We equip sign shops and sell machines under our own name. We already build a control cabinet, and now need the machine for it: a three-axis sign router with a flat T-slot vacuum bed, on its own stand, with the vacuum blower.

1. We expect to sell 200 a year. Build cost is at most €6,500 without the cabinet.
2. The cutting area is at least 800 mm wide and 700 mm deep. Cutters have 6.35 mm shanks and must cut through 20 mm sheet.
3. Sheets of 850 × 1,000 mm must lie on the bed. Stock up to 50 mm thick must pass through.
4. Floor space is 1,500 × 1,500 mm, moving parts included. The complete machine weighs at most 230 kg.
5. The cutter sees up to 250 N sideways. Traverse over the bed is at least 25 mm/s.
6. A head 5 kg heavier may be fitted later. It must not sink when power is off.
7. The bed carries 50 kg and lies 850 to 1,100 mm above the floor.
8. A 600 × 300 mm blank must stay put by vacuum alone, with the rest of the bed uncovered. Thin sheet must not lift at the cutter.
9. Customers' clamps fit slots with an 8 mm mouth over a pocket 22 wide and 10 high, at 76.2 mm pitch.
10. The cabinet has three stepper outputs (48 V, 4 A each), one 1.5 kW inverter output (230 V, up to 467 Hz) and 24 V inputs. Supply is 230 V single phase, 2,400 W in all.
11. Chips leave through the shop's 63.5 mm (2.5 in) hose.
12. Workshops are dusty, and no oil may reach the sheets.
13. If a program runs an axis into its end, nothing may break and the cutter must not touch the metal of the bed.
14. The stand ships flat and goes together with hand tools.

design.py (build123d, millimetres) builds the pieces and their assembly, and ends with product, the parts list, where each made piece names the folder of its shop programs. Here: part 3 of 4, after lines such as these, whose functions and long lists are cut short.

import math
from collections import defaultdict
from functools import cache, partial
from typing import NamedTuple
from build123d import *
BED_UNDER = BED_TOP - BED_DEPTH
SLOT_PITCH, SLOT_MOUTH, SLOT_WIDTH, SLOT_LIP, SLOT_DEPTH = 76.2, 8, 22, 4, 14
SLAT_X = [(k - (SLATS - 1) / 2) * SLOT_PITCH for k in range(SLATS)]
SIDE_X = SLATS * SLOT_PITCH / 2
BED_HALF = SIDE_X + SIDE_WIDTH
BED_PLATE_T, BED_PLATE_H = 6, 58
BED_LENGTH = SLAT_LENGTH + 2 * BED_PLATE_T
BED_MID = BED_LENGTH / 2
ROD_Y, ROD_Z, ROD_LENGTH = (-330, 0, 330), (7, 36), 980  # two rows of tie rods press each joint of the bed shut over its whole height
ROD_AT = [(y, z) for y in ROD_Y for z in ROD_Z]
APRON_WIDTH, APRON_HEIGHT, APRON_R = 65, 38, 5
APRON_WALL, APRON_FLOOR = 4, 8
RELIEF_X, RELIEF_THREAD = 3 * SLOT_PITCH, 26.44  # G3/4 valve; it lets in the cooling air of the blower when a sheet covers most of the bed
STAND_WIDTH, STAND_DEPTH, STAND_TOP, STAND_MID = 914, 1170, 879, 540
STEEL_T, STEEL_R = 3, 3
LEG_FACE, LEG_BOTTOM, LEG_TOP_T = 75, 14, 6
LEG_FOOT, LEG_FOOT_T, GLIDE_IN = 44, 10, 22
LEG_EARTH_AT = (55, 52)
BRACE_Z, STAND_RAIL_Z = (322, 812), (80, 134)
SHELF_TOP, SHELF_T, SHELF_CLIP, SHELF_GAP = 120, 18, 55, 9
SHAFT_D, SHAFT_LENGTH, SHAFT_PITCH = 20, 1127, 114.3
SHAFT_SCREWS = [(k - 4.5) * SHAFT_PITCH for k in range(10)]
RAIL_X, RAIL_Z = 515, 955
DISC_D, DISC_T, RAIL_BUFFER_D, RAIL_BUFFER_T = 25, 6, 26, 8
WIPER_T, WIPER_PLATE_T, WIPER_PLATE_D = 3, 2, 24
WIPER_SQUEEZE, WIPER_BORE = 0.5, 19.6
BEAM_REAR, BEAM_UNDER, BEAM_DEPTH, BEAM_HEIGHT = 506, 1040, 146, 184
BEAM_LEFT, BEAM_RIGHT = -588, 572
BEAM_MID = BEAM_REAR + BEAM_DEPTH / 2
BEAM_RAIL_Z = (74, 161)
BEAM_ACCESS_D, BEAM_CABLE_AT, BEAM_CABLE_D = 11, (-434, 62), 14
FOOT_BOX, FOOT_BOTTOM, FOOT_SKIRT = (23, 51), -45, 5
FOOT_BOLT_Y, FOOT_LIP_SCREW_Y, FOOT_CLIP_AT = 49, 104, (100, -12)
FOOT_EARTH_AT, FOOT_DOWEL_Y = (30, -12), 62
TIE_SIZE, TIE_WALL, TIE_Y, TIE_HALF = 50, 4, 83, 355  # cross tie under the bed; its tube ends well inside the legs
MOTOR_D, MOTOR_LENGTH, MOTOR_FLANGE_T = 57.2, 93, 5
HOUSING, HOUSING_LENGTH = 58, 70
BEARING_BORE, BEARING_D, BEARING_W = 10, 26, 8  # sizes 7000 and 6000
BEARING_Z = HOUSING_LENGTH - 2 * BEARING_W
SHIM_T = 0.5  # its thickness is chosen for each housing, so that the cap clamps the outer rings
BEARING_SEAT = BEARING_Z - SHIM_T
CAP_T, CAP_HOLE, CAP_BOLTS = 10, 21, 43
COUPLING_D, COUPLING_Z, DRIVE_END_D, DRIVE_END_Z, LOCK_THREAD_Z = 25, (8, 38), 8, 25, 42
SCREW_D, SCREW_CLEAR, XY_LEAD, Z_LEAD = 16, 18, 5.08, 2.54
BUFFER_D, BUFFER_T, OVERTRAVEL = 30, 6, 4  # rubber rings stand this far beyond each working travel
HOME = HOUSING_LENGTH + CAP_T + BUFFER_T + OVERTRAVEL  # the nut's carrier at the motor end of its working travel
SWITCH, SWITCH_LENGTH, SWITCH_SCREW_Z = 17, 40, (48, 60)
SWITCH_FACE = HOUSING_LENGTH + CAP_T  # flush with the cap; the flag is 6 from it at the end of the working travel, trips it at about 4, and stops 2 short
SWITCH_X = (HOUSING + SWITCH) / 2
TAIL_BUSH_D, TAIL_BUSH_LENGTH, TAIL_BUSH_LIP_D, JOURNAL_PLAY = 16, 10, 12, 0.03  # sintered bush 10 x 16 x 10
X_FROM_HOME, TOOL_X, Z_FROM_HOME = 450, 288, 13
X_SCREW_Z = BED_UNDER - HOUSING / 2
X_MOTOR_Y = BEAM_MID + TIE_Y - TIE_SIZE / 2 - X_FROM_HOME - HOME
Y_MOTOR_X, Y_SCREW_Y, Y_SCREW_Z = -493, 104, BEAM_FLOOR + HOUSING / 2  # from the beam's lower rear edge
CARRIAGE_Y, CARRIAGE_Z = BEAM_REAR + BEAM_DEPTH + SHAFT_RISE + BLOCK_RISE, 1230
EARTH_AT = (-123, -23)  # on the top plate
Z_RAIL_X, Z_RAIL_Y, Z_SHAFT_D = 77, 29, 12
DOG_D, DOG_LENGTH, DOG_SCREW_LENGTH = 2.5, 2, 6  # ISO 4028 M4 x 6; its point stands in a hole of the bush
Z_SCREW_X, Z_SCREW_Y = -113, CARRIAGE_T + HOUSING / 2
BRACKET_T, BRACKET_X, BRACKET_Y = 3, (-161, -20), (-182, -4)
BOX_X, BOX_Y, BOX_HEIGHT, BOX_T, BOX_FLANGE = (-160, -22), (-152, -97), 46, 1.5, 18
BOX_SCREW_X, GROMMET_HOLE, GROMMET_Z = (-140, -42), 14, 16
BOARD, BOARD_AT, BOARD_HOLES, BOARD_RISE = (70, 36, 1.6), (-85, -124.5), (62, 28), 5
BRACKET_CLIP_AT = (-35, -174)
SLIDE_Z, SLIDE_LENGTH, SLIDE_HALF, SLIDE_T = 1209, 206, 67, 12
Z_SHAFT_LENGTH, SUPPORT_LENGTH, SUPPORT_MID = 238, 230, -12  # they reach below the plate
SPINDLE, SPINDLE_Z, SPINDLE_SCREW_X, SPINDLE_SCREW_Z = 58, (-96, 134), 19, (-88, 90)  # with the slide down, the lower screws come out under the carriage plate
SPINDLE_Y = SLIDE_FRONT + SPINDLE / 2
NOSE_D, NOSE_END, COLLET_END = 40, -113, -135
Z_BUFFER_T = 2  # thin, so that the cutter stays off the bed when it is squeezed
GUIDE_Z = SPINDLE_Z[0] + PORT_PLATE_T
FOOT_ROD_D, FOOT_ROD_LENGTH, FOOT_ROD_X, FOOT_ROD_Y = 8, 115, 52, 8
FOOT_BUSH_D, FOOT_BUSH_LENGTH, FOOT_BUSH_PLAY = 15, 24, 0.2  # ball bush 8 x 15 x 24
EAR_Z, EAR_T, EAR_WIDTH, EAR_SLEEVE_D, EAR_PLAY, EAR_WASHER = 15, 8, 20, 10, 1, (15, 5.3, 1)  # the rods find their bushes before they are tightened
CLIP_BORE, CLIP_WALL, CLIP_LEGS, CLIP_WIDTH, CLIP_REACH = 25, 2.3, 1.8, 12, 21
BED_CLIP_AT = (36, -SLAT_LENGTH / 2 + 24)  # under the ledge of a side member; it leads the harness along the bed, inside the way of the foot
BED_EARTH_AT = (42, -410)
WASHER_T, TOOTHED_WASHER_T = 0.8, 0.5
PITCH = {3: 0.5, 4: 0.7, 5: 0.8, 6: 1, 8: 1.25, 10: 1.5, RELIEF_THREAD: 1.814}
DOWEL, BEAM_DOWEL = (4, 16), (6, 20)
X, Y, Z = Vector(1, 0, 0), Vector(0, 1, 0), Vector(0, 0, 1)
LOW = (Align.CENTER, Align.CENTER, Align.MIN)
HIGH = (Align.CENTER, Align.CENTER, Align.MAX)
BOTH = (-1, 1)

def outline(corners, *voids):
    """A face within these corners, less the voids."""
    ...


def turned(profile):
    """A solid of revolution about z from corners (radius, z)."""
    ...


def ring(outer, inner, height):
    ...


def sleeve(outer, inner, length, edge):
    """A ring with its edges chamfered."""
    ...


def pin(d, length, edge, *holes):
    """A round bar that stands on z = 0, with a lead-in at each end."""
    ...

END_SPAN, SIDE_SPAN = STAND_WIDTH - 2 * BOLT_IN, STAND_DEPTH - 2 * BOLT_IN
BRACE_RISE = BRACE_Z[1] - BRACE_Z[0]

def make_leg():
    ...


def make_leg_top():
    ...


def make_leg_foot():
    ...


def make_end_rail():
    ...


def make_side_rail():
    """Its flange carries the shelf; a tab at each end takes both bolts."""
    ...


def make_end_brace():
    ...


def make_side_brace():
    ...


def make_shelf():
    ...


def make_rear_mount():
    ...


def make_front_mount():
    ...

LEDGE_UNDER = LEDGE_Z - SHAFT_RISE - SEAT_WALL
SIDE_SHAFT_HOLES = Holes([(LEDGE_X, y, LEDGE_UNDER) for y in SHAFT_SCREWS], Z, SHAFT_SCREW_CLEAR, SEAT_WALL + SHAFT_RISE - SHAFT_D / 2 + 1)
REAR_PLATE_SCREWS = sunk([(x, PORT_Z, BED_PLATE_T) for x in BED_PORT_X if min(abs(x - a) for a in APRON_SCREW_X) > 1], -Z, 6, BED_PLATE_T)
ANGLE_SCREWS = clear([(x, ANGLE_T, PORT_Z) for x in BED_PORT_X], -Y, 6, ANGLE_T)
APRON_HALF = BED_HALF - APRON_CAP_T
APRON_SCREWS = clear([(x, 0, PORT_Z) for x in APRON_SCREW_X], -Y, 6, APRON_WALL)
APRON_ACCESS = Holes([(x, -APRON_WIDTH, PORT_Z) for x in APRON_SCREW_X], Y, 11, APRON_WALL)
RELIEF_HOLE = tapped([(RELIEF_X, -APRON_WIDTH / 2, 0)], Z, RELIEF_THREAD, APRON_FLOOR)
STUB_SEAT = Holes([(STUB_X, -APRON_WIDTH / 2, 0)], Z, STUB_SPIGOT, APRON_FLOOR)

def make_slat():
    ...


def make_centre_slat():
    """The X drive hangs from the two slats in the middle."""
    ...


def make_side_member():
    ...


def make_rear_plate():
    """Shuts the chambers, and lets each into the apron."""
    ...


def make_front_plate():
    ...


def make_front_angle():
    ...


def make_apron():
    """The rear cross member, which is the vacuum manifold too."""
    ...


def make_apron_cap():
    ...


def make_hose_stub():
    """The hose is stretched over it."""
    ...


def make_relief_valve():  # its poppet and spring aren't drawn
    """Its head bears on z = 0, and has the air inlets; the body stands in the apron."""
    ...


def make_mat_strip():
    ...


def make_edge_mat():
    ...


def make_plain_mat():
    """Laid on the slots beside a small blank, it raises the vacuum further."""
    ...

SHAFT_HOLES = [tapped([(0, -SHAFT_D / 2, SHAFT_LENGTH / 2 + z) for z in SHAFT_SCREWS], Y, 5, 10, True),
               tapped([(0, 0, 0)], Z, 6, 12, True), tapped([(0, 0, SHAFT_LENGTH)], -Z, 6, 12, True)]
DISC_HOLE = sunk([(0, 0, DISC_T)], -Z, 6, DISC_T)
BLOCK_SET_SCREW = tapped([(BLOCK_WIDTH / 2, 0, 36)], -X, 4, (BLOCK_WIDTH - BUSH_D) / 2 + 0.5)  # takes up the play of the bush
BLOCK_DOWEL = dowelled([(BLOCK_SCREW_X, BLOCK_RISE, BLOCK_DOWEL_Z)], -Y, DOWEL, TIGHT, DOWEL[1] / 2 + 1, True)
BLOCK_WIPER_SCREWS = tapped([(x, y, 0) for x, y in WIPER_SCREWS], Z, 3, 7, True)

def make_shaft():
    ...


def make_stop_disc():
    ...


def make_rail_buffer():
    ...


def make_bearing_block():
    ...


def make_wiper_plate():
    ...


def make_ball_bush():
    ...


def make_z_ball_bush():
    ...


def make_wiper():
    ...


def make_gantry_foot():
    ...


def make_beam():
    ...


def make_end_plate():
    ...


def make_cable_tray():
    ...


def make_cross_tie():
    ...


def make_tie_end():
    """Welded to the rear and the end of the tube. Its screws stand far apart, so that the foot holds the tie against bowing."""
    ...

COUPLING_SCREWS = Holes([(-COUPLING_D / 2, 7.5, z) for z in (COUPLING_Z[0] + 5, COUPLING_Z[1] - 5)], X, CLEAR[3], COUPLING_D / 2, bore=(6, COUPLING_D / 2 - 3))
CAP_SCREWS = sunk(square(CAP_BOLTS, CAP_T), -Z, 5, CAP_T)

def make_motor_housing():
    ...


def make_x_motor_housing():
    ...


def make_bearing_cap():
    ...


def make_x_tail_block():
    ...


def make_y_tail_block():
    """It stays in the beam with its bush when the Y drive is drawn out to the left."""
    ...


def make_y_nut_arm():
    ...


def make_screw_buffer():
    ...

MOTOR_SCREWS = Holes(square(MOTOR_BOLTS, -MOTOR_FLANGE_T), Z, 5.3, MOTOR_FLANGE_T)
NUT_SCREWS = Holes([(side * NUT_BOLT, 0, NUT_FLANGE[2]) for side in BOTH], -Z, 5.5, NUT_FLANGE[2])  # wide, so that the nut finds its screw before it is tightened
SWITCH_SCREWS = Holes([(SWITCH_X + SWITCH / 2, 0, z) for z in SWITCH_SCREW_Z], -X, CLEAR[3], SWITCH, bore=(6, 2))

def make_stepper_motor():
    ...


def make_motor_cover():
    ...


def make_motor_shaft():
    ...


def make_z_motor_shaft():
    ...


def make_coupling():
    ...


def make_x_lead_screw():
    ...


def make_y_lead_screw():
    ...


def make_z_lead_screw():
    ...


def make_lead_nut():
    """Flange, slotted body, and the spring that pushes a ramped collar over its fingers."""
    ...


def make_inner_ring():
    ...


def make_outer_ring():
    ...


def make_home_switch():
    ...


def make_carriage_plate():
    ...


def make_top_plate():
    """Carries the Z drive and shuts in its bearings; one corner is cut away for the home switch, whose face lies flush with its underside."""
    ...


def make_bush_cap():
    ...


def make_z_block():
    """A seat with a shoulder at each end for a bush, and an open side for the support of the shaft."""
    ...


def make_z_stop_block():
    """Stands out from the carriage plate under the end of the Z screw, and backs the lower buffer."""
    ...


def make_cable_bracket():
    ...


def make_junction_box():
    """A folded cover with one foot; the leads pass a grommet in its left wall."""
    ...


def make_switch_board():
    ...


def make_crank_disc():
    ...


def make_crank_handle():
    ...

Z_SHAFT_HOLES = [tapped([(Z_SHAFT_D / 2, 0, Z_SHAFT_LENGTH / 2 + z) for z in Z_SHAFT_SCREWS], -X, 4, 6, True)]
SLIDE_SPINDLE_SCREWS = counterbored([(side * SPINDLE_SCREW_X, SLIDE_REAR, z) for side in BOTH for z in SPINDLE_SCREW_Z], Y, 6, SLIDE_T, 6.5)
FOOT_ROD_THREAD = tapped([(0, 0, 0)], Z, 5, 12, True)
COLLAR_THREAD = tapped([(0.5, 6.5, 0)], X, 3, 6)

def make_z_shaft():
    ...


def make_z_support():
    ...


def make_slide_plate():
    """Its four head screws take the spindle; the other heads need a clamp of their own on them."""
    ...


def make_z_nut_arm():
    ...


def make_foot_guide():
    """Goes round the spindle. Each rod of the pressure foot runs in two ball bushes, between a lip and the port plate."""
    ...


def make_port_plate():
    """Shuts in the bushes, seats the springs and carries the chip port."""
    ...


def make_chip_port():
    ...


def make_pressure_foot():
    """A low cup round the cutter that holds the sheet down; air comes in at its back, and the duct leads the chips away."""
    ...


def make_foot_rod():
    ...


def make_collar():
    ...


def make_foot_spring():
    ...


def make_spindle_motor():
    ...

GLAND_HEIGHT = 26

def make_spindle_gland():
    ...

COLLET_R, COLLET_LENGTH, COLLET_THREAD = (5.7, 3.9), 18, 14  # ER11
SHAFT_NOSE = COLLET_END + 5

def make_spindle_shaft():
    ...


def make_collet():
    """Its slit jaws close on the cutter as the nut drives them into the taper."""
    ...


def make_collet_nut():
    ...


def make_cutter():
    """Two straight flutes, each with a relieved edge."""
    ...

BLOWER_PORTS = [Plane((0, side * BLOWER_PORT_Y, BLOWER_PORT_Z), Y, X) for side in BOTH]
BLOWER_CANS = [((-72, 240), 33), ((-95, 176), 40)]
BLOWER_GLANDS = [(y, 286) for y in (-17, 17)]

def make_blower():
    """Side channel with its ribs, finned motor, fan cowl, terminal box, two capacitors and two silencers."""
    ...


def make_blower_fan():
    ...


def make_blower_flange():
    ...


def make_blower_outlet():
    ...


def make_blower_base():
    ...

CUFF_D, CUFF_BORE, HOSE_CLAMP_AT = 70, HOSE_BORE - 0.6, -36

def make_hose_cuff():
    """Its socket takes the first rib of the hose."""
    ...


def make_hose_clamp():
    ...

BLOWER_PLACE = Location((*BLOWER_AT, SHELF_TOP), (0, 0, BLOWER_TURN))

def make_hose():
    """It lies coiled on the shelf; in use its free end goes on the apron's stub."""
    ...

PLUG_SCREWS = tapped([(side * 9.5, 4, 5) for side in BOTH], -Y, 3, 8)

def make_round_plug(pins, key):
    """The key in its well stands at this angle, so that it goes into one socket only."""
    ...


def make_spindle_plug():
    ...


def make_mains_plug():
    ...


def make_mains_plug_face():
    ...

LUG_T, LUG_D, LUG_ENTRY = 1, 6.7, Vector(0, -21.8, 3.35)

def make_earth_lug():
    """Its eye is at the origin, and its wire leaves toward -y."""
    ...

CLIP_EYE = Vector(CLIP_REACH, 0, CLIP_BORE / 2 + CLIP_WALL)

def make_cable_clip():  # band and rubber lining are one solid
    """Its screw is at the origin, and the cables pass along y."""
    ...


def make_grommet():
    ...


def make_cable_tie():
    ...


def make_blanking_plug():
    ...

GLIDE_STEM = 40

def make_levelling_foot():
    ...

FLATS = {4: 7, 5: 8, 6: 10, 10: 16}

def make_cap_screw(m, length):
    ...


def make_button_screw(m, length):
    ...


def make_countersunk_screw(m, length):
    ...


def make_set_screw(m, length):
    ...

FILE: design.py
def make_dog_screw():
    shoulder = DOG_LENGTH - DOG_SCREW_LENGTH
    with BuildPart() as screw:
        add(make_set_screw(4, -shoulder))
        with Locations((0, 0, shoulder)):
            Cylinder(DOG_D / 2, DOG_LENGTH, align=HIGH)
    return screw.part


def make_dowel(d, length):
    return pin(d, length, 0.1 * d)


def hexagon(flats, height):
    corner = flats / math.sqrt(3)
    edge = corner - flats / 2
    with BuildPart() as head:
        with BuildSketch():
            RegularPolygon(flats / 2, 6, major_radius=False)
        extrude(amount=height)
        cone = [(0, 0), (flats / 2 - 0.05, 0), (corner + 0.05, edge), (corner + 0.05, height - edge), (flats / 2 - 0.05, height), (0, height)]
        revolve(Plane.XZ * outline(cone), Axis.Z, mode=Mode.INTERSECT)
    return head.part


def make_hex_bolt(m, length):
    with BuildPart() as bolt:
        add(hexagon(FLATS[m], 4))
        revolve(Plane.XZ * outline([(0, 0), (m / 2, 0), (m / 2, 0.6 - length), (m / 2 - 0.6, -length), (0, -length)]), Axis.Z)
    return bolt.part


def make_nut(m, height, collar=0):
    with BuildPart() as nut:
        add(hexagon(FLATS[m], height))
        if collar:
            with Locations((0, 0, height)):
                Cone(0.47 * FLATS[m], 0.4 * FLATS[m], collar, align=LOW)
        Hole(m / 2)
    return nut.part


def make_stud():
    return turned([(0, 0), (2, 0), (2, 11.5), (1.5, 12), (0, 12)])


def make_tie_rod():
    return turned([(0, 0), (2.5, 0), (2.5, 0.6 - ROD_LENGTH), (1.9, -ROD_LENGTH), (0, -ROD_LENGTH)])


# ---------------------------------------------------------------- parts list

STEEL, SHAFT_STEEL, BAR, EXTRUDED, SHEET = "mild steel S235", "hardened shaft steel", "aluminium 6061-T6", "aluminium 6063-T6", "aluminium 5052-H32"
BLACK, SILVER, BLACK_ANODISED, ZINC = "black paint", "anodised aluminium", "black anodised", "zinc steel"


def made(make, material, finish, **more):
    return make, {"folder": make.__name__.removeprefix("make_"), "material": material, "finish": finish, **more}


def bought(make, name, material, finish, grams, **more):
    return make, {"bought": name, "material": material, "finish": finish, "grams": grams, **more}


def standard(name, make, *sizes, finish=ZINC):
    return partial(make, *sizes), {"bought": name, "finish": finish}


def thread(male, d, start, end, pitch=None):
    return {"male": male, "d": d, "pitch": pitch or PITCH[d], "from": start, "to": end}


def threads(*patterns):
    """The tapped holes of a bought piece."""
    return [thread(False, h.d, Vector(p), Vector(p) + h.along * h.depth) for h in patterns for p in h.points]


def ground_shaft(make, d, length, grams, *holes):
    return bought(make, f"linear shaft {d} h6 x {length}, induction hardened to 60 HRC, ground, sold cut, chamfered and tapped", SHAFT_STEEL, "steel", grams, threads=threads(*holes))


def round_plug(pins, key):
    name = f"circular plastic plug, shell 17, {pins} pins, 13 A, key at {key} degrees"
    return bought(partial(make_round_plug, pins, key), name, "PA6-GF30", "black plastic", 35, threads=threads(PLUG_SCREWS))


def lead_screw_set(axis, make, lead, grams):
    name = f"{axis} lead screw {SCREW_D} x {lead}, PTFE-coated, ends machined, with anti-backlash nut"
    lock = thread(True, BEARING_BORE, (0, 0, LOCK_THREAD_Z), (0, 0, BEARING_Z + 1), 1)
    return {f"{axis} lead screw": bought(make, name, "stainless steel 303", "blackened steel", grams, threads=[lock]),
            f"{axis} lead nut": bought(make_lead_nut, name, "acetal (POM)", "black plastic", 25)}


STEPPER = "stepper motor NEMA 23, round, 1.5 N m, 2.8 A, 48 V"
Z_STEPPER = f"{STEPPER}, double shaft"
THRUST_BEARING = "angular contact ball bearing 7000, 10 x 26 x 8, sealed"
SPINDLE_MOTOR = "high-frequency spindle motor 1 kW, 230 V, 28000 rpm, nose for ER11"
BLOWER = "side channel blower 230 V 1.1 kW, with thermal cut-out"
MAINS_PLUG = "straight-blade plug NEMA 6-15P, 250 V 15 A"
PIECES = {
    "Leg": made(make_leg, STEEL, BLACK),
    "Leg top": made(make_leg_top, STEEL, BLACK),
    "Leg foot": made(make_leg_foot, STEEL, BLACK),
    "End rail": made(make_end_rail, STEEL, BLACK),
    "Side rail": made(make_side_rail, STEEL, BLACK),
    "End brace": made(make_end_brace, STEEL, BLACK),
    "Side brace": made(make_side_brace, STEEL, BLACK),
    "Shelf": made(make_shelf, "plywood", "plywood"),
    "Rear mount": made(make_rear_mount, BAR, SILVER),
    "Front mount": made(make_front_mount, BAR, SILVER),
    "Slat": made(make_slat, EXTRUDED, SILVER),
    "Centre slat": made(make_centre_slat, EXTRUDED, SILVER),
    "Side member": made(make_side_member, EXTRUDED, SILVER),
    "Rear plate": made(make_rear_plate, BAR, SILVER),
    "Front plate": made(make_front_plate, BAR, SILVER),
    "Front angle": made(make_front_angle, EXTRUDED, SILVER),
    "Apron": made(make_apron, EXTRUDED, SILVER),
    "Apron cap": made(make_apron_cap, BAR, SILVER),
    "Hose stub": made(make_hose_stub, BAR, SILVER),
    "Mat strip": made(make_mat_strip, "rubber NBR", "dark grey rubber"),
    "Edge mat": made(make_edge_mat, "rubber NBR", "dark grey rubber"),
    "Plain mat": made(make_plain_mat, "rubber NBR", "dark grey rubber"),
    "Stop disc": made(make_stop_disc, "free-cutting steel 11SMnPb30", ZINC),
    "Bearing block": made(make_bearing_block, BAR, SILVER),
    "Wiper plate": made(make_wiper_plate, SHEET, SILVER),
    "Gantry foot": made(make_gantry_foot, EXTRUDED, SILVER),
    "Beam": made(make_beam, EXTRUDED, SILVER),
    "End plate": made(make_end_plate, SHEET, SILVER),
    "Cable tray": made(make_cable_tray, SHEET, SILVER),
    "Cross tie": made(make_cross_tie, STEEL, ZINC),
    "Tie end": made(make_tie_end, STEEL, ZINC),
    "Motor housing": made(make_motor_housing, BAR, SILVER),
    "X motor housing": made(make_x_motor_housing, BAR, SILVER),
    "Bearing cap": made(make_bearing_cap, BAR, SILVER),
    "X tail block": made(make_x_tail_block, BAR, SILVER),
    "Y tail block": made(make_y_tail_block, BAR, SILVER),
    "Y nut arm": made(make_y_nut_arm, BAR, SILVER),
    "Carriage plate": made(make_carriage_plate, BAR, SILVER),
    "Top plate": made(make_top_plate, BAR, SILVER),
    "Bush cap": made(make_bush_cap, SHEET, SILVER),

    "Z block": made(make_z_block, BAR, SILVER),
    "Cable bracket": made(make_cable_bracket, BAR, SILVER),
    "Junction box": made(make_junction_box, SHEET, SILVER),
    "Switch board": made(make_switch_board, "FR4", "green plastic"),
    "Crank disc": made(make_crank_disc, BAR, BLACK_ANODISED),
    "Crank handle": made(make_crank_handle, BAR, BLACK_ANODISED),
    "Z support": made(make_z_support, BAR, SILVER),
    "Slide plate": made(make_slide_plate, BAR, SILVER),
    "Z nut arm": made(make_z_nut_arm, BAR, SILVER),
    "Foot guide": made(make_foot_guide, BAR, SILVER),
    "Port plate": made(make_port_plate, BAR, SILVER),
    "Chip port": made(make_chip_port, BAR, SILVER),
    "Pressure foot": made(make_pressure_foot, "PA12", "black plastic"),
    "Foot spring": made(make_foot_spring, "stainless steel 304", "stainless steel"),
    "Z stop block": made(make_z_stop_block, BAR, SILVER),
    "Shaft": ground_shaft(make_shaft, SHAFT_D, SHAFT_LENGTH, 2750, *SHAFT_HOLES),
    "Z shaft": ground_shaft(make_z_shaft, Z_SHAFT_D, Z_SHAFT_LENGTH, 207, *Z_SHAFT_HOLES),
    "Foot rod": ground_shaft(make_foot_rod, FOOT_ROD_D, FOOT_ROD_LENGTH, 43, FOOT_ROD_THREAD),
    "Stepper motor": bought(make_stepper_motor, STEPPER, "steel", BLACK, 1200),
    "Motor cover": bought(make_motor_cover, STEPPER, "aluminium", "#b4c4dc paint", 6),
    "Motor shaft": bought(make_motor_shaft, STEPPER, "steel", "steel", 28),
    "Z stepper motor": bought(make_stepper_motor, Z_STEPPER, "steel", BLACK, 1200),
    "Z motor cover": bought(make_motor_cover, Z_STEPPER, "aluminium", "aluminium", 6),
    "Z motor shaft": bought(make_z_motor_shaft, Z_STEPPER, "steel", "steel", 32),
    "Coupling": bought(make_coupling, "clamping beam coupling 25 x 30, bores 6.35 and 8, 3 N m", "aluminium", "aluminium", 30,
                       threads=[thread(False, 3, (0.5, y, z), (9, y, z)) for _, y, z in COUPLING_SCREWS.points]),
    **lead_screw_set("X", make_x_lead_screw, XY_LEAD, 1250),
    **lead_screw_set("Y", make_y_lead_screw, XY_LEAD, 1330),
    **lead_screw_set("Z", make_z_lead_screw, Z_LEAD, 250),
    "Thrust inner ring": bought(make_inner_ring, THRUST_BEARING, "bearing steel 100Cr6", "steel", 6),
    "Thrust outer ring": bought(make_outer_ring, THRUST_BEARING, "bearing steel 100Cr6", "steel", 14),
    "Tail inner ring": standard("BEARING 6000", make_inner_ring, finish="steel"),
    "Tail outer ring": standard("BEARING 6000", make_outer_ring, finish="steel"),
    "Tail bush": bought(partial(sleeve, TAIL_BUSH_D, BEARING_BORE, TAIL_BUSH_LENGTH, 0.4), "sintered bronze bush 10 x 16 x 10", "sintered bronze SINT-A50, oil-soaked", "brass", 8),
    "Home switch": bought(make_home_switch, "inductive proximity switch 17 x 17 x 40, shielded for flush mounting, NPN, 24 V, 5 mm", "PBT-GF30", "black plastic", 30),
    "Ball bush": bought(make_ball_bush, "self-aligning linear ball bush 20 x 32 x 45, open, 1740 N", "bearing steel 100Cr6", "steel", 70),
    "Z ball bush": bought(make_z_ball_bush, "self-aligning linear ball bush 12 x 22 x 32, open, sealed, 840 N", "bearing steel 100Cr6", "steel", 26),
    "Foot ball bush": bought(partial(sleeve, FOOT_BUSH_D, FOOT_ROD_D + 0.04, FOOT_BUSH_LENGTH, 0.3), "linear ball bush 8 x 15 x 24, standard, 274 N", "bearing steel 100Cr6", "steel", 16),
    "Rail buffer": bought(make_rail_buffer, "rubber buffer ring 19.5 x 26 x 8", "rubber NBR", "black rubber", 2),
    "Screw buffer": bought(make_screw_buffer, "rubber buffer ring 18 x 30 x 6", "rubber NBR", "black rubber", 3),
    "Z buffer": bought(partial(ring, BUFFER_D, SCREW_CLEAR, Z_BUFFER_T), "rubber washer 18 x 30 x 2, 80 Shore A", "rubber NBR", "black rubber", 1),
    "Wiper": bought(make_wiper, "shaft wiper 20 x 32 x 3.5, open", "rubber NBR", "black rubber", 2),
    "Collar": bought(make_collar, "clamp collar 8 x 18 x 9, one slit, M3", "steel", "blackened steel", 12, threads=threads(COLLAR_THREAD)),
    "Ear sleeve": bought(partial(ring, EAR_SLEEVE_D, 5.3, EAR_T), "steel spacer sleeve 5.3 x 10 x 8", "steel", ZINC, 3.5),
    "Ear washer": bought(partial(ring, *EAR_WASHER), "large washer ISO7093 M5, 15 x 1", "steel", ZINC, 1.2),
    "Dog screw, thread lock": bought(make_dog_screw, "dog point set screw M4 x 6, ISO 4028", "steel", "blackened steel", 0.4, threads=[thread(True, 4, (0, 0, 0), (0, 0, DOG_LENGTH - DOG_SCREW_LENGTH))]),
    "Relief valve": bought(make_relief_valve, "vacuum relief valve G3/4, opens at 160 mbar", "brass", "brass", 90,
                           threads=[thread(True, RELIEF_THREAD, (0, 0, 0), (0, 0, APRON_FLOOR + 1))]),
    "Spindle motor": bought(make_spindle_motor, SPINDLE_MOTOR, "aluminium", BLACK, 3200,
                            threads=[thread(False, 6, (x, -SPINDLE / 2, z), (x, 13 - SPINDLE / 2, z)) for x, _, z in SLIDE_SPINDLE_SCREWS.points]),
    "Spindle gland": bought(make_spindle_gland, SPINDLE_MOTOR, "PA6", "grey plastic", 10),
    "Spindle shaft": bought(make_spindle_shaft, SPINDLE_MOTOR, "steel", "steel", 240, threads=[thread(True, COLLET_THREAD, (0, 0, SHAFT_NOSE + 10), (0, 0, SHAFT_NOSE), 0.75)]),
    "Collet": bought(make_collet, "spring collet ER11, 6.35", "spring steel", "steel", 6, flexible=True),
    "Collet nut": bought(make_collet_nut, "collet nut ER11, M14 x 0.75", "steel", "blackened steel", 11,
                         threads=[thread(False, COLLET_THREAD, (0, 0, COLLET_END + 12), (0, 0, COLLET_END + 4), 0.75)]),
    "Cutter": bought(make_cutter, "carbide router cutter 6.35 x 25 x 63, two flutes", "carbide", "steel", 19),
    "Blower": bought(make_blower, BLOWER, "aluminium", "aluminium", 20000),
    "Blower fan": bought(make_blower_fan, BLOWER, "PP", "black plastic", 60),
    "Blower base": bought(make_blower_base, BLOWER, "steel", ZINC, 800),
    "Blower flange": bought(make_blower_flange, BLOWER, "aluminium", "#b9b08c paint", 200),
    "Blower outlet": bought(make_blower_outlet, BLOWER, "PVC", "black plastic", 60),
    "Hose": bought(make_hose, "corrugated vacuum hose 2 in", "TPE", "black plastic", 2000),
    "Hose cuff": bought(make_hose_cuff, "hose cuff 2 in", "rubber", "#e6e2d2 plastic", 60),
    "Hose clamp": bought(make_hose_clamp, "worm-drive hose clamp 60-80 x 9, DIN 3017", "stainless steel 304", "stainless steel", 24),
    "X round plug": round_plug(4, 0),
    "Y round plug": round_plug(4, 80),
    "Z round plug": round_plug(4, 200),
    "Switch round plug": round_plug(8, 290),
    "Spindle plug": bought(make_spindle_plug, "circular metal plug M23, keyed, 4 pins and earth, 250 V 10 A", "zinc", "black paint", 70),
    "Mains plug": bought(make_mains_plug, MAINS_PLUG, "PA6", "black plastic", 70),
    "Mains plug face": bought(make_mains_plug_face, MAINS_PLUG, "PA6", "white plastic", 40),
    "Earth lug": bought(make_earth_lug, "insulated ring terminal M4, 6 mm2", "copper", "yellow plastic", 2),
    "Cable clip": bought(make_cable_clip, "P-clip 25 x 12, rubber-lined steel, DIN 3016", "steel", ZINC, 12),
    "Grommet": bought(make_grommet, "rubber grommet for a 14 mm hole, 14 x 10, 1.5 mm panel", "rubber", "black rubber", 1, flexible=True),
    "Toothed washer": bought(partial(ring, 8, 4.3, TOOTHED_WASHER_T), "serrated lock washer 4.3 x 8 x 0.5, DIN 6798 A", "spring steel", ZINC, 0.2),
    "Keeper washer": bought(partial(ring, 12, 4.3, 1), "large washer ISO7093 M4, 12 x 1", "steel", ZINC, 1),
    "Shim": bought(partial(ring, BEARING_D - 0.1, 19, SHIM_T), "shim ring 19 x 26 x 0.5, DIN 988", "steel", "steel", 1),
    "Cable tie": bought(make_cable_tie, "cable tie 4 x 150, nylon", "PA6", "white plastic", 1),
    "Black cable tie": bought(make_cable_tie, "cable tie 4 x 150, black nylon", "PA6", "black plastic", 1),
    "Blanking plug": bought(make_blanking_plug, "blanking plug for an 11 hole", "TPE", "black plastic", 1),
    "Levelling foot": bought(make_levelling_foot, "levelling foot 50, M10 x 40", "steel", ZINC, 120, threads=[thread(True, 10, (0, 0, 10 + GLIDE_STEM), (0, 0, 10))]),
    "Brace spacer": bought(partial(ring, 14, 6.4, STEEL_T), "spacer 6.4 x 14 x 3", "steel", ZINC, 3),
    "Plate spacer": bought(partial(ring, 8, 4.3, -BEAM_LEFT - BEAM_RIGHT), "spacer sleeve 4.3 x 8 x 16", "aluminium", "aluminium", 2),
    "Tie rod": standard(f"ROD M5x{ROD_LENGTH}", make_tie_rod),
    "Dowel": standard("ISO2338 4x16", make_dowel, *DOWEL, finish="steel"),
    "Beam dowel": standard("ISO2338 6x20", make_dowel, *BEAM_DOWEL, finish="steel"),
    "Standoff": standard("STANDOFF M3x8", ring, 4.2, 3, BRACKET_T + BOARD_RISE),
    "Stud": standard("STUD M4x12", make_stud),
    "Washer M4": standard("ISO7089 M4", ring, 9, 4.3, WASHER_T),
    "Nut M10": standard("ISO4032 M10", make_nut, 10, 8.4),
    "Nyloc nut M4": standard("ISO10511 M4", make_nut, 4, 3.2, 1.8),
    "Nyloc nut M5": standard("ISO7040 M5", make_nut, 5, 4.7, 1.5),
    "Nyloc nut M6": standard("ISO7040 M6", make_nut, 6, 5.2, 1.8),
    "Nyloc nut M10x1": standard("ISO10511 M10x1", make_nut, 10, 8.4, 3),
    **{f"Bolt M6x{n}": standard(f"ISO4017 M6x{n}", make_hex_bolt, 6, n) for n in (16, 20)},
    "Plate screw, thread lock": standard("ISO4762 M4x12", make_cap_screw, 4, 12),
    "Nut screw, thread lock": standard("ISO4762 M4x16", make_cap_screw, 4, 16),
    "Flange screw, thread lock": standard("ISO4762 M5x16", make_cap_screw, 5, 16),
    "Tie screw, thread lock": standard("ISO4762 M6x20", make_cap_screw, 6, 20),
    "Arm screw, thread lock": standard("ISO4762 M6x20", make_cap_screw, 6, 20),
    "Flag screw, thread lock": standard("ISO4017 M6x12", make_hex_bolt, 6, 12),
    "Rod screw, thread lock": standard("ISO7380 M5x20", make_button_screw, 5, 20),
    "Slide screw, thread lock": standard("ISO4762 M6x16", make_cap_screw, 6, 16, finish="blackened steel"),
    "Clip screw, thread lock": standard("ISO7380 M4x8", make_button_screw, 4, 8),
    "Sheet screw, thread lock": standard("ISO7380 M4x12", make_button_screw, 4, 12),
    "Flush screw, thread lock": standard("ISO10642 M4x16", make_countersunk_screw, 4, 16),
    "Disc screw, thread lock": standard("ISO10642 M6x16", make_countersunk_screw, 6, 16),
    "Black screw M4x10": standard("ISO4762 M4x10", make_cap_screw, 4, 10, finish="blackened steel"),
    **{f"Cap screw M{m}x{n}": standard(f"ISO4762 M{m}x{n}", make_cap_screw, m, n)
       for m, lengths in {3: (8, 10, 20), 4: (20, 30, 35), 5: (20, 25, 50), 6: (20, 30, 55), 8: (40, 50)}.items() for n in lengths},
    **{f"Button screw M{m}x{n}": standard(f"ISO7380 M{m}x{n}", make_button_screw, m, n) for m, n in ((3, 8), (4, 8), (5, 20))},
    **{f"Countersunk screw M{m}x{n}": standard(f"ISO10642 M{m}x{n}", make_countersunk_screw, m, n) for m, n in ((5, 20), (6, 25))},
    **{f"Set screw M{m}x{n}, thread lock": standard(f"ISO4026 M{m}x{n}", make_set_screw, m, n) for m, n in ((3, 4), (4, 6))},
}

# ---------------------------------------------------------------- places

CORNERS = [Pos(a * STAND_WIDTH / 2, STAND_MID + b * STAND_DEPTH / 2) * Rot(0, 0, 90 * k) for k, (a, b) in enumerate(((-1, -1), (1, -1), (1, 1), (-1, 1)))]
FACES = [Pos(a * STAND_WIDTH / 2, STAND_MID + b * STAND_DEPTH / 2) * Rot(0, 0, 90 * k) for k, (a, b) in enumerate(((0, -1), (1, 0), (0, 1), (-1, 0)))]
LEFT_RIGHT = [(-1, Rot(0, 0, 180)), (1, Rot(0, 0, 0))]
BED, APRON, ANGLE = Pos(0, BED_MID, BED_UNDER), Pos(0, 0, BED_UNDER), Pos(0, BED_LENGTH, BED_UNDER)
BEAM, TIE = Pos(0, BEAM_REAR, BEAM_UNDER), Pos(0, BEAM_MID + TIE_Y, X_SCREW_Z)
CARRIAGE, SLIDE = Pos(TOOL_X, CARRIAGE_Y, CARRIAGE_Z), Pos(TOOL_X, CARRIAGE_Y + Z_RAIL_Y, SLIDE_Z)
HEAD_AT, GUIDE = SLIDE * Pos(0, SPINDLE_Y, 0), SLIDE * Pos(0, 0, GUIDE_Z)


def frame(origin, z, y):
    """A place whose z and y point these ways."""
    return Location(Plane(origin, y.cross(z), z))


def facing(origin, z):
    return Location(Plane(origin, z_dir=z))


def point(place, *at):
    return (place * Pos(*at)).position


def heading(place, way):
    return point(place, *way) - place.position


X_DRIVE = frame((0, X_MOTOR_Y, X_SCREW_Z), Y, Z)
Y_DRIVE = BEAM * frame((Y_MOTOR_X, Y_SCREW_Y, Y_SCREW_Z), X, -Z)
Z_DRIVE = CARRIAGE * frame((Z_SCREW_X, Z_SCREW_Y, CAP_T + HOUSING_LENGTH), -Z, Y)
Y_SWITCH = Y_DRIVE * Rot(0, 0, 180)  # in the mouth of the beam
EARTH_POINTS = {"carriage": ("carriage", CARRIAGE * Pos(*EARTH_AT, CAP_T)),
                "gantry": ("gantry", frame((-RAIL_X - FOOT_BOX[1], BEAM_MID - FOOT_EARTH_AT[0], RAIL_Z + FOOT_EARTH_AT[1]), -X, Y)),
                "bed": ("frame", frame(point(BED, -SIDE_X - BED_EARTH_AT[0], BED_EARTH_AT[1], LEDGE_UNDER), -Z, Y)),
                "stand": ("frame", frame(point(CORNERS[0], *LEG_EARTH_AT, STAND_TOP - LEG_TOP_T), -Z, -Y))}
BRACKET_CLIP = CARRIAGE * Pos(*BRACKET_CLIP_AT) * Rot(0, 0, -105)
FOOT_CLIP = frame((-RAIL_X - FOOT_BOX[1], BEAM_MID - FOOT_CLIP_AT[0], RAIL_Z + FOOT_CLIP_AT[1]), -X, Y) * Rot(0, 0, 237)
BED_CLIP = frame(point(BED, -SIDE_X - BED_CLIP_AT[0], BED_CLIP_AT[1], LEDGE_UNDER), -Z, Y)
LOOSE_CLIP = APRON * Pos(204, -69, APRON_HEIGHT) * Rot(0, 0, 90)  # hangs on the harness, for the control station

# ---------------------------------------------------------------- harness

def on(body, *points):
    return [(body, Vector(p)) for p in points]


def ways(run):
    return [(run[min(k + 1, len(run) - 1)][1] - run[max(k - 1, 0)][1]).normalized() for k in range(len(run))]


def lane(run, side, rise):
    """The way of one cable in a bundle: beside and above the bundle's middle."""
    across, shifted_run = ways(run)[0].cross(Z), []
    for (body, p), way in zip(run, ways(run)):
        across = way.cross(Z) if abs(way.Z) < 0.5 and way.cross(Z).dot(across) > 0 else across - way * across.dot(way)
        across = across.normalized()
        shifted_run.append((body, p + across * side + across.cross(way) * rise))
    return shifted_run


def cable(d, finish, *runs):
    run = [stop for part in runs for stop in part]
    return {"d": d, "finish": finish, "through": [[body, p, way] for (body, p), way in zip(run, ways(run))]}


def eye(place):
    return point(place, *CLIP_EYE)


TRUNK = (on("carriage", (104, 556, 1247), (110, 520, 1247), (152, 503, 1247), eye(BRACKET_CLIP))
         + on("gantry", (314, 472, 1222), (360, 448, 1184), (373, 410, 1133), (350, 392, 1076), (275, 385, 1056), (163, 385, 1055), (58, 390, 1062), (-60, 398, 1095),
              (-164, 410, 1147), (-257, 440, 1120), (-347, 460, 1081)))
DROP = (on("gantry", (-454, 448, 1057), (-545, 432, 1012), (-580, 432, 966), eye(FOOT_CLIP), (-582, 500, 860))
        + on("frame", (-578, 585, 760), (-570, 610, 655), (-560, 520, 598), (-550, 390, 588), (-535, 270, 630), (-518, 160, 755), (-512, 95, 868), eye(BED_CLIP)))
RISE = on("frame", (-520, 0, 916), (-538, -17, 932), (-559, -22, 965), (-556, -14, 1003), (-526, 6, 1030), (-469, 25, 1029), (-416, 70, 1005))
COIL = on("frame", (-306, 87, 992), (-193, 88, 990), (-93, 89, 990), (8, 49, 990), (80, -14, 986), (147, -42, 969), eye(LOOSE_CLIP), (239, -42, 969), (246, -39, 970), (269, -30, 972), (340, 20, 990),
          (380, 119, 990), (381, 280, 992), (374, 330, 994), (345, 365, 994), (261, 374, 994), (121, 371, 994), (-8, 381, 994), (-151, 367, 994), (-257, 315, 995), (-313, 214, 1000))
SMALL_COIL = on("frame", (-179, 168, 994), (-69, 112, 1000), (30, 132, 1002), (66, 220, 1004), (31, 318, 1010), (-49, 372, 1014), (-163, 362, 1014), (-237, 303, 1006), (-239, 230, 998))
UNDER_BED = on("frame", (-130, 66, 900), (-300, 80, 898), (-420, 92, 894), (-496, 76, 898), eye(BED_CLIP))
PLUGS = {"Z": ((163, 106, 991.5), (219, 85, 991.5)), "Y": ((84, -47, 969), (124, -90, 969)), "X": ((-550, -13, 993), (-605, -13, 993)), "switches": ((124, -25, 995), (172, -50, 992)),
         "spindle": ((109, 92, 986.5), (104, 15, 986.5)), "blower": ((-16, 73, 1014), (36, 61, 1014)), "earth": ((-308, -76, 650), (-291, -76, 634))}
PLUG_AT = {name: frame(entry, Vector(tip) - Vector(entry), Z) for name, (entry, tip) in PLUGS.items()}
PLUG_BODY = {name: f"{name} plug" for name in PLUGS if name != "earth"}  # each hangs on its lead
SPINDLE_TIE = Vector(-292, 486, 1166)


def into(name, lead=25):
    return on("frame", point(PLUG_AT[name], 0, 0, -lead)) + on(PLUG_BODY.get(name, "frame"), PLUG_AT[name].position)


def switch_lead(place, body):
    return on(body, *[point(place, SWITCH_X, 0, SWITCH_FACE - SWITCH_LENGTH - z) for z in (0, 8)])


def earth_lead(name):
    body, place = EARTH_POINTS[name]
    return on(body, *[point(place, *(LUG_ENTRY + Vector(0, -y, TOOTHED_WASHER_T))) for y in (0, 10)])


def harness():
    black, grey, earth = "black rubber", "#77797a plastic", "green plastic"
    gate, beam_hole = point(CARRIAGE, BOX_X[0], sum(BOX_Y) / 2, GROMMET_Z), point(BEAM, BEAM_CABLE_AT[0], 0, BEAM_CABLE_AT[1])
    to_board = on("carriage", gate - X * 12, gate, gate + X * 20, point(CARRIAGE, BOARD_AT[0] - 24, BOARD_AT[1], 12))
    from_beam = on("gantry", beam_hole + Y * 48, beam_hole + Y * 20, beam_hole - Y * 2, beam_hole + Vector(4, -22, -6), beam_hole + Vector(4, -44, -26))
    switch_tail = on("frame", (-290, 125, 1010), (-200, 78, 1010), (-139, 58, 1000), (-128, 22, 988), (-155, -8, 982), (-204, -31, 980), (-233, 17, 985), (-199, 58, 998),
                     (-112, 49, 1004), (-59, -16, 984), (-10, -57, 980), (47, -62, 992)) + into("switches")
    spindle = (on("slide", point(HEAD_AT, 0, 0, SPINDLE_Z[1] + 10), point(HEAD_AT, 0, 0, SPINDLE_Z[1] + GLAND_HEIGHT), (258, 766, 1384))
               + on("carriage", (208, 776, 1362), (146, 782, 1308), (112, 740, 1268), (104, 630, 1262), (118, 535, 1268), (175, 503, 1260), eye(BRACKET_CLIP) + Z * 8)
               + on("gantry", (300, 460, 1216), (335, 425, 1165), (316, 400, 1096), (248, 392, 1074), (164, 392, 1067), (58, 395, 1076), (-59, 402, 1113), (-162, 410, 1160),
                    (-224, 445, 1171), SPINDLE_TIE, (-325, 486, 1128), (-356, 468, 1090)))
    z_lead = on("carriage", point(Z_DRIVE, MOTOR_D / 2, 0, -84), (138, 729, 1378), (137, 724, 1340), (126, 695, 1288), (108, 610, 1252))
    capacitor_leads = [[(57, *BLOWER_GLANDS[0]), (40, -19, 284), (22, -40, 264), (14, -62, 247), (21, -71, 241), (33, *BLOWER_CANS[0][0])],
                       [(57, *BLOWER_GLANDS[1]), (36, 15, 284), (12, -12, 267), (6, -58, 241), (10, -88, 200), (24, -95, 179), (40, *BLOWER_CANS[1][0])]]
    return [
        cable(9, black, spindle, lane(DROP, 7, 2), lane(RISE, 0, -7), lane(COIL[::-1], 0, -8), lane(SMALL_COIL[:4:-1], 0, 6), on("frame", (70, 372, 1012), (120, 320, 990), (132, 230, 984)), into("spindle", 45)),
        cable(7, grey, z_lead, lane(TRUNK, -4, 2), lane(DROP, -4, 2),
              lane(RISE, -7, 4), lane(COIL, 0, 8), on("frame", (-290, 140, 1008), (-190, 100, 1006)), lane(SMALL_COIL[1:7], -4, 7), lane(COIL[-2:], 8, 12),
              on("frame", (-300, 135, 1014), (-215, 72, 1014), (-95, 48, 1003), (32, 68, 998), (92, 98, 991)), into("Z")),
        cable(7, grey, on("gantry", point(Y_DRIVE, MOTOR_D / 2, 0, -84), (-562, 568, 1084), (-520, 568, 1102), (-470, 575, 1114), (-442, 570, 1106)), lane(from_beam, 2.5, 0), lane(DROP, -4, -4),
              lane(RISE, 7, 4), lane(COIL, -7, 4), on("frame", (-324, 139, 1010), (-274, 67, 1008), (-151, -18, 1000), (-68, -43, 992), (13, -45, 985)), into("Y")),
        cable(7, grey, on("frame", point(X_DRIVE, MOTOR_D / 2, 0, -84), (-55, 22, 888)), lane(UNDER_BED, 4, -4),
              on("frame", (-516, -6, 920), (-519, -20, 945), (-517, -21, 978), (-503, -12, 1018), (-475, 15, 1040), (-433, 50, 1028), (-360, 150, 1005)), lane(COIL[:0:-1], -7, 4), lane(SMALL_COIL[::-1], 5, 0),
              on("frame", (-252, 79, 1004), (-331, 40, 1000), (-396, 7, 996), (-478, -8, 993)), into("X")),
        cable(4, black, switch_lead(Z_DRIVE, "carriage"), on("carriage", (128, 728, 1292), (114, 712, 1280), (108, 640, 1258), (104, 585, 1248)), lane(to_board, 3, 0)),
        cable(4, black, lane(to_board, -3, 0)[::-1], lane(TRUNK[1:], 3, 4), lane(DROP, 1, 5), lane(RISE, 7, -4), lane(COIL, 9, -3), switch_tail),
        cable(4, black, switch_lead(Y_SWITCH, "gantry"), on("gantry", (-505, 645, 1084), (-522, 632, 1105), (-526, 610, 1114), (-515, 582, 1110), (-490, 570, 1104), (-448, 568, 1102)),
              lane(from_beam, -3.5, 0), lane(DROP, 1, -5), lane(RISE, 10, -1), lane(COIL, 10, 1), switch_tail),
        cable(4, black, switch_lead(X_DRIVE, "frame"), on("frame", (-60, 90, 895)), lane(UNDER_BED, -4, 4), lane(RISE, 4, -8), lane(COIL, 6, -7), switch_tail),
        cable(6, "#b8b49c plastic", earth_lead("carriage"), on("carriage", (140, 618, 1243), (110, 596, 1244)), lane(TRUNK, 3, -4), DROP, RISE,
              on("frame", (-345, 110, 1004), (-270, 230, 1006), (-170, 340, 1008), (-85, 335, 1022), (-27, 258, 1026), (12, 226, 1026), (52, 224, 1026), (76, 254, 1026), (58, 280, 1022),
                 (36, 255, 1018), (44, 202, 1016), (14, 150, 1010), (-80, 100, 1004), (-171, 74, 1002), (-252, 79, 1002), (-296, 55, 998), (-293, 0, 980), (-283, -66, 958),
                 (-298, -74, 907), (-319, -76, 854), (-312, -76, 819), (-278, -76, 798), (-295, -76, 746), (-314, -76, 680)), into("earth", 8)),
        cable(4, earth, earth_lead("gantry"), on("gantry", (-578, 502, 918)), DROP[4:5]),  # branches that are spliced into the braid
        cable(4, earth, earth_lead("bed"), on("frame", (-502, 80, 918)), DROP[-1:]),
        cable(4, earth, earth_lead("stand"), on("frame", (-408, 68, 874), (-445, 86, 888)), UNDER_BED[-2:]),
        cable(10, black, on("frame", point(BLOWER_PLACE, 118, 52, 286), point(BLOWER_PLACE, 118, 82, 280), (178, 332, 270), (140, 372, 145), (67, 433, 126), (0, 482, 128), (-52, 470, 170), (-72, 400, 255), (-77, 340, 340),
                           (-78, 290, 466), (-86, 230, 591), (-83, 170, 706), (-64, 120, 802), (-85, 85, 868)), lane(UNDER_BED[1:], -5, -5), lane(RISE, -7, -4),
              on("frame", (-348, 71, 984), (-277, 7, 982), (-201, -12, 981), (-145, 15, 984), (-110, 75, 1004), (-72, 152, 1014), (-26, 226, 1018), (10, 325, 1024)), lane(SMALL_COIL[5:], -6, 8),
              on("frame", (-262, 160, 1010), (-195, 113, 1014), (-92, 97, 1018)), into("blower")),
        *[cable(6, grey, on("frame", *[point(BLOWER_PLACE, *p) for p in lead])) for lead in capacitor_leads],
        cable(20, black, TRUNK, lane(DROP, -2, 0)),  # sleeves
        cable(13, black, from_beam, DROP[:1]),
        cable(8, black, z_lead, TRUNK[:1]),
        *[cable(2.5, "white plastic", on("gantry", SPINDLE_TIE, point(BEAM, x, 0, BEAM_RAIL_Z[1]))) for x in SHAFT_SCREWS[1:3]],  # long ties that hang the spindle cable from the beam
    ]


def tie_on(run, stop, along, rise, turn=0):
    """The body and the place of a cable tie, so far along a bundle from one of its stops."""
    (body, p), way = run[stop], ways(run)[stop]
    return body, facing(p + way * along + Z * rise, way) * Rot(0, 0, turn)


TIES = {"Cable tie": [*[tie_on(TRUNK, stop, along, 2) for stop, along in ((4, 0), (9, 0), (10, 0), (12, 2), (14, -16))], *[tie_on(DROP, 2, along, 1) for along in (-3, 4)],
                      *[tie_on(COIL, stop, along, 0) for stop, along in ((8, -7), (12, 0), (16, 0), (18, 0), (20, 17))]],
        "Black cable tie": [tie_on(COIL, stop, along, 0, turn) for stop, along, turn in ((0, 0, 0), (4, -22, 0), (8, 0, 0), (13, 0, 180), (15, 0, 0), (16, 50, 0))]}

# ---------------------------------------------------------------- assembly

copies, bodies, joins, slats = defaultdict(list), defaultdict(list), [], []


@cache
def solid(piece):
    return PIECES[piece][0]()


def put(piece, body, places):
    """Places copies of a piece on a body, and gives their names."""
    names = []
    for place in places if isinstance(places, list) else [places]:
        copies[piece].append(place * solid(piece))
        names.append(f"{piece}-{len(copies[piece])}")
    bodies[body] += names
    return names


def step(names, way=None, travel=100):
    return {"put": names} if way is None else {"put": names, "from": way, "travel": travel}


def moves(names, *path):
    return {"put": names, "path": path}


def fit(piece, body, places, way=None, travel=100, join=None):
    """One step of the assembly; join is the copy that it is fixed to, and how."""
    names = put(piece, body, places)
    joins.extend([name, *join] for name in names if join)
    return step(names, way, travel)


def screws(piece, body, place, holes, travel=100, far=False):
    """A screw in each of these holes, with its head at the mouth or at the far end."""
    out = holes.along if far else -holes.along
    seats = [Vector(p) + holes.along * (holes.depth if far else holes.bore[1]) for p in holes.points]
    return fit(piece, body, [place * facing(seat, out) for seat in seats], heading(place, out), travel)


def dowels(piece, body, place, holes, host):
    """A dowel pressed into each of these holes, to half its length."""
    half = solid(piece).bounding_box().size.Z / 2
    return fit(piece, body, [place * facing(Vector(p) + holes.along * half, -holes.along) for p in holes.points], heading(place, -holes.along), join=(last(host), "press"))


def shaft(piece, body, middle, way):
    return fit(piece, body, [place * Pos(0, 0, -solid(piece).bounding_box().size.Z / 2) for place in middle], way)


def group(name, steps, way=None, travel=100):
    return [{"group": name, "steps": steps}, step([f"@{name}"], way, travel)]


def last(piece):
    return f"{piece}-{len(copies[piece])}"


def on_washers(piece, body, seats):
    """A washer on each of these seats, and a screw or nut on it."""
    out = heading(seats[0], Z)
    return [fit("Washer M4", body, seats, out), fit(piece, body, [seat * Pos(0, 0, WASHER_T) for seat in seats], out)]


def clip(body, place, fastener="Clip screw, thread lock"):
    return [fit("Cable clip", body, place, heading(place, Z)), *on_washers(fastener, body, [place * Pos(0, 0, CLIP_LEGS)])]


def earth_stud(name):
    """The washer's teeth bite through the anodising or the paint."""
    body, place = EARTH_POINTS[name]
    stack = (("Toothed washer", 0), ("Earth lug", TOOTHED_WASHER_T), ("Button screw M4x8", TOOTHED_WASHER_T + LUG_T))
    return [fit(piece, body, place * Pos(0, 0, z), heading(place, Z)) for piece, z in stack]


def leg(corner, way=None):
    steps = [fit("Leg", "frame", corner * Pos(0, 0, LEG_BOTTOM)),
             fit("Leg top", "frame", corner * Pos(0, 0, STAND_TOP - LEG_TOP_T), Z, join=(last("Leg"), "weld")),
             fit("Leg foot", "frame", corner * Pos(0, 0, LEG_BOTTOM), -Z, join=(last("Leg"), "weld")),
             fit("Levelling foot", "frame", corner * Pos(GLIDE_IN, GLIDE_IN, 0), -Z),
             moves(put("Nut M10", "frame", corner * Pos(GLIDE_IN, GLIDE_IN, LEG_BOTTOM + LEG_FOOT_T)), Z * 40, heading(corner, X + Y) * 100)]
    if corner is CORNERS[0]:
        steps += earth_stud("stand")
    return group(last("Leg"), steps, way)


def bolts(face, spots):
    """Bolts from outside and their nuts, at (x, z, first y, last y) on a face of the stand."""
    inward = heading(face, Y)
    steps = [fit(bolt, "frame", [face * facing((x, y, z), -Y) for x, z, y, end in spots if end - y == plies * STEEL_T], -inward) for bolt, plies in (("Bolt M6x16", 2), ("Bolt M6x20", 3))]
    for under, way in ((True, -Z * 100), (False, Z * 900)):
        nuts = [face * facing((x, y, z), Y) for x, z, _, y in spots if (z < SHELF_TOP) == under]
        steps.append(moves(put("Nyloc nut M6", "frame", nuts), inward * 100, way))
    return steps


def braced(face, piece, span):
    """Two braces that cross, the inner one on spacers, and all bolts of that face."""
    inward, middle, (low, high), t = heading(face, Y), sum(BRACE_Z) / 2, BRACE_Z, STEEL_T
    outer, inner = ([(side * span / 2, z) for side, z in zip(BOTH, ends)] for ends in ((low, high), (high, low)))
    way_in = inward * 100, Z * 700
    return [moves(put(piece, "frame", face * Location(Plane((0, t, middle), (span, 0, BRACE_RISE), Y))), *way_in),
            fit("Brace spacer", "frame", [face * facing((x, t, z), Y) for x, z in inner], inward),
            moves(put(piece, "frame", face * Location(Plane((0, 2 * t, middle), (span, 0, -BRACE_RISE), Y))), *way_in),
            *bolts(face, [(x, z, 0, 2 * t) for x, z in outer + [(side * span / 2, z) for side in BOTH for z in STAND_RAIL_Z]]
                   + [(x, z, 0, 3 * t) for x, z in inner] + [(0, middle, t, 3 * t)])]


def stand():
    steps = [fit("Side rail", "frame", [face * Pos(0, STEEL_T, 0) for face in FACES[1::2]]), fit("Shelf", "frame", Pos(0, STAND_MID, SHELF_TOP - SHELF_T), Z)]
    joins.extend(["Shelf-1", rail, "rests"] for rail in steps[0]["put"])
    for k, name in ((0, "rear end"), (2, "front end")):
        out = heading(FACES[k], -Y)
        end = [fit("End rail", "frame", FACES[k] * Pos(0, STEEL_T, 0)), *leg(CORNERS[k], heading(FACES[k], -X)), *leg(CORNERS[k + 1], heading(FACES[k], X)),
               *braced(FACES[k], "End brace", END_SPAN)]
        steps += group(name, end, out, 200)
    return steps + [s for face in FACES[1::2] for s in braced(face, "Side brace", SIDE_SPAN)]

def blower():
    ports = [BLOWER_PLACE * port.location for port in BLOWER_PORTS]
    unit = [*put("Blower", "frame", BLOWER_PLACE), *put("Blower fan", "frame", BLOWER_PLACE), *put("Blower base", "frame", BLOWER_PLACE),
            *put("Blower flange", "frame", ports), *put("Blower outlet", "frame", ports[1])]
    joins.extend([["Blower base-1", "Shelf-1", "rests"], ["Hose-1", "Hose cuff-1", "glue"]])  # the cuff is screwed onto the hose's ribs with cement; one rib is drawn in it
    steps = [step(unit), fit("Hose cuff", "frame", ports[0], heading(ports[0], -Z), join=("Blower flange-1", "press")),
             fit("Hose clamp", "frame", ports[0] * Pos(0, 0, HOSE_CLAMP_AT), heading(ports[0], -Z), join=("Hose cuff-1", "clamp"))]
    return [{"group": "blower", "steps": steps}, moves(["@blower"], Z * 10, Vector(-200, 200, 0), Z * 900),
            {"put": put("Hose", "frame", Location()), "in_place": "wound"}]  # laid in loose coils


def bed():
    # Slats and side members are pulled together face down on a surface plate, which levels the top.
    # They, the plates, the apron and the screws into them go together on flange sealant, which isn't drawn
    slats.extend(put("Centre slat" if abs(x) < SLOT_PITCH else "Slat", "frame", BED * Pos(x, 0, 0))[0] for x in SLAT_X)
    members = [BED * Pos(side * SIDE_X, 0, 0) * turn for side, turn in LEFT_RIGHT]
    steps = [step(slats[:1]), *[step([name], X) for name in slats[1:]], *[fit("Side member", "frame", member, side * X) for side, member in zip(BOTH, members)],
             fit("Tie rod", "frame", [BED * facing((ROD_LENGTH / 2, y, z), X) for y, z in ROD_AT], X, 1100)]
    for side, member in zip(BOTH, members):
        nuts = [[BED * facing((side * BED_HALF, y, z), side * X) for y in ROD_Y] for z in ROD_Z]
        steps += [fit("Nyloc nut M5", "frame", nuts[0], side * X), moves(put("Nyloc nut M5", "frame", nuts[1]), side * X * 12, Z * 100),
                  shaft("Shaft", "frame", [frame((side * RAIL_X, BED_MID, RAIL_Z), Y, Z)], Z), screws("Cap screw M5x25", "frame", member, SIDE_SHAFT_HOLES)]
    rear = frame((0, BED_PLATE_T, BED_UNDER), -Y, Z)
    apron = [fit("Apron", "frame", APRON), fit("Hose stub", "frame", APRON * Pos(*STUB_SEAT.points[0]), -Z, join=("Apron-1", "weld")),
             *[fit("Apron cap", "frame", APRON * frame((x, 0, 0), X, Z), side * X, join=("Apron-1", "weld")) for side, x in zip(BOTH, (-BED_HALF, APRON_HALF))],
             fit("Relief valve", "frame", APRON * Pos(*RELIEF_HOLE.points[0]), -Z)]
    return [*steps, fit("Rear plate", "frame", rear, -Y), screws("Countersunk screw M6x25", "frame", rear, REAR_PLATE_SCREWS),
            fit("Front plate", "frame", ANGLE * frame((0, 0, 0), -Y, Z), Y), fit("Front angle", "frame", ANGLE, Y), screws("Cap screw M6x30", "frame", ANGLE, ANGLE_SCREWS),
            *group("apron", apron, -Y), screws("Cap screw M6x30", "frame", APRON, APRON_SCREWS, far=True),
            fit("Blanking plug", "frame", [APRON * facing(p, -Y) for p in APRON_ACCESS.points], -Y, join=("Apron-1", "snap"))]


def rail_ends():
    steps = []
    for side, rail in zip(BOTH, ("Shaft-1", "Shaft-2")):
        for end in BOTH:
            tip = facing((side * RAIL_X, BED_MID + end * SHAFT_LENGTH / 2, RAIL_Z), end * Y)
            steps += [fit("Rail buffer", "frame", tip * Pos(0, 0, -RAIL_BUFFER_T), end * Y, join=(rail, "press")), fit("Stop disc", "frame", tip, end * Y),
                      screws("Disc screw, thread lock", "frame", tip, DISC_HOLE)]
    return steps


def bearing_block(body, place, way, travel, located):
    out, cover = heading(place, -Z), place * Pos(0, 0, -WIPER_PLATE_T)
    steps = [fit("Bearing block", body, place), fit("Ball bush", body, place * Pos(0, 0, WIPER_T), out), screws("Set screw M4x6, thread lock", body, place, BLOCK_SET_SCREW),
             fit("Wiper", body, place * Pos(0, 0, -WIPER_SQUEEZE), out), fit("Wiper plate", body, cover, out), screws("Button screw M3x8", body, cover, BLOCK_WIPER_SCREWS)]
    if located:
        steps.append(dowels("Dowel", body, place, BLOCK_DOWEL, "Bearing block"))
    return group(last("Bearing block"), steps, way, travel)


def drive(axis, place, body, cap, cap_screws):
    """Screw, bearings, housing, coupling and motor; cap is the piece that shuts in the bearings, and its place."""
    rotor, back, z = f"{axis} screw", heading(place, -Z), "Z " if axis == "Z" else ""
    motor, cover, motor_shaft = ((z + name).capitalize() for name in ("stepper motor", "motor cover", "motor shaft"))
    steps = [fit(f"{axis} lead screw", rotor, place), fit(cap[0], body, cap[1], back)]
    for k in (1, 0):
        seat = place * Pos(0, 0, BEARING_Z + k * BEARING_W)
        steps.append(step(put("Thrust inner ring", rotor, seat) + put("Thrust outer ring", body, seat), back))
    steps += [fit("Nyloc nut M10x1", rotor, place * facing((0, 0, BEARING_Z), -Z), back), fit("Shim", body, place * Pos(0, 0, BEARING_SEAT), back),
              fit("X motor housing" if axis == "X" else "Motor housing", body, place, back), screws("Countersunk screw M5x20", body, cap[1], cap_screws),
              fit("Coupling", rotor, place, back, join=(f"{axis} lead screw-1", "clamp")),
              step(put(motor, body, place) + put(cover, body, place) + put(motor_shaft, rotor, place), back), screws("Flange screw, thread lock", body, place, MOTOR_SCREWS, 150),
              screws("Cap screw M3x10", rotor, place, COUPLING_SCREWS),
              fit("Screw buffer", body, place * Pos(0, 0, HOUSING_LENGTH + CAP_T), -back, 1100, join=(last(cap[0]), "glue"))]
    joins.append([last("Coupling"), last(motor_shaft), "clamp"])
    return steps


def home_switch(body, place):
    return [fit("Home switch", body, place, heading(place, X)), screws("Cap screw M3x20", body, place, SWITCH_SCREWS)]


def nut_carrier(axis, place, body, carrier, travelled, thickness, turn=0):
    """What the nut drives, with the screw head that the home switch sees."""
    ahead, face = heading(place, Z), place * Pos(0, 0, HOME + travelled)
    nut = face * Pos(0, 0, thickness) * Rot(0, 0, turn)
    flag = fit("Flag screw, thread lock", body, face * facing((SWITCH_X, 0, 0), -Z), -ahead)
    return [*group(f"{axis} nut carrier", [*carrier, flag], ahead, 1100), fit(f"{axis} lead nut", body, nut, ahead, 1100),
            *on_washers("Nut screw, thread lock", body, [nut * Pos(*p) for p in NUT_SCREWS.points])]


def long_drive(axis, place, body):
    return drive(axis, place, body, ("Bearing cap", place * Pos(0, 0, HOUSING_LENGTH)), CAP_SCREWS)
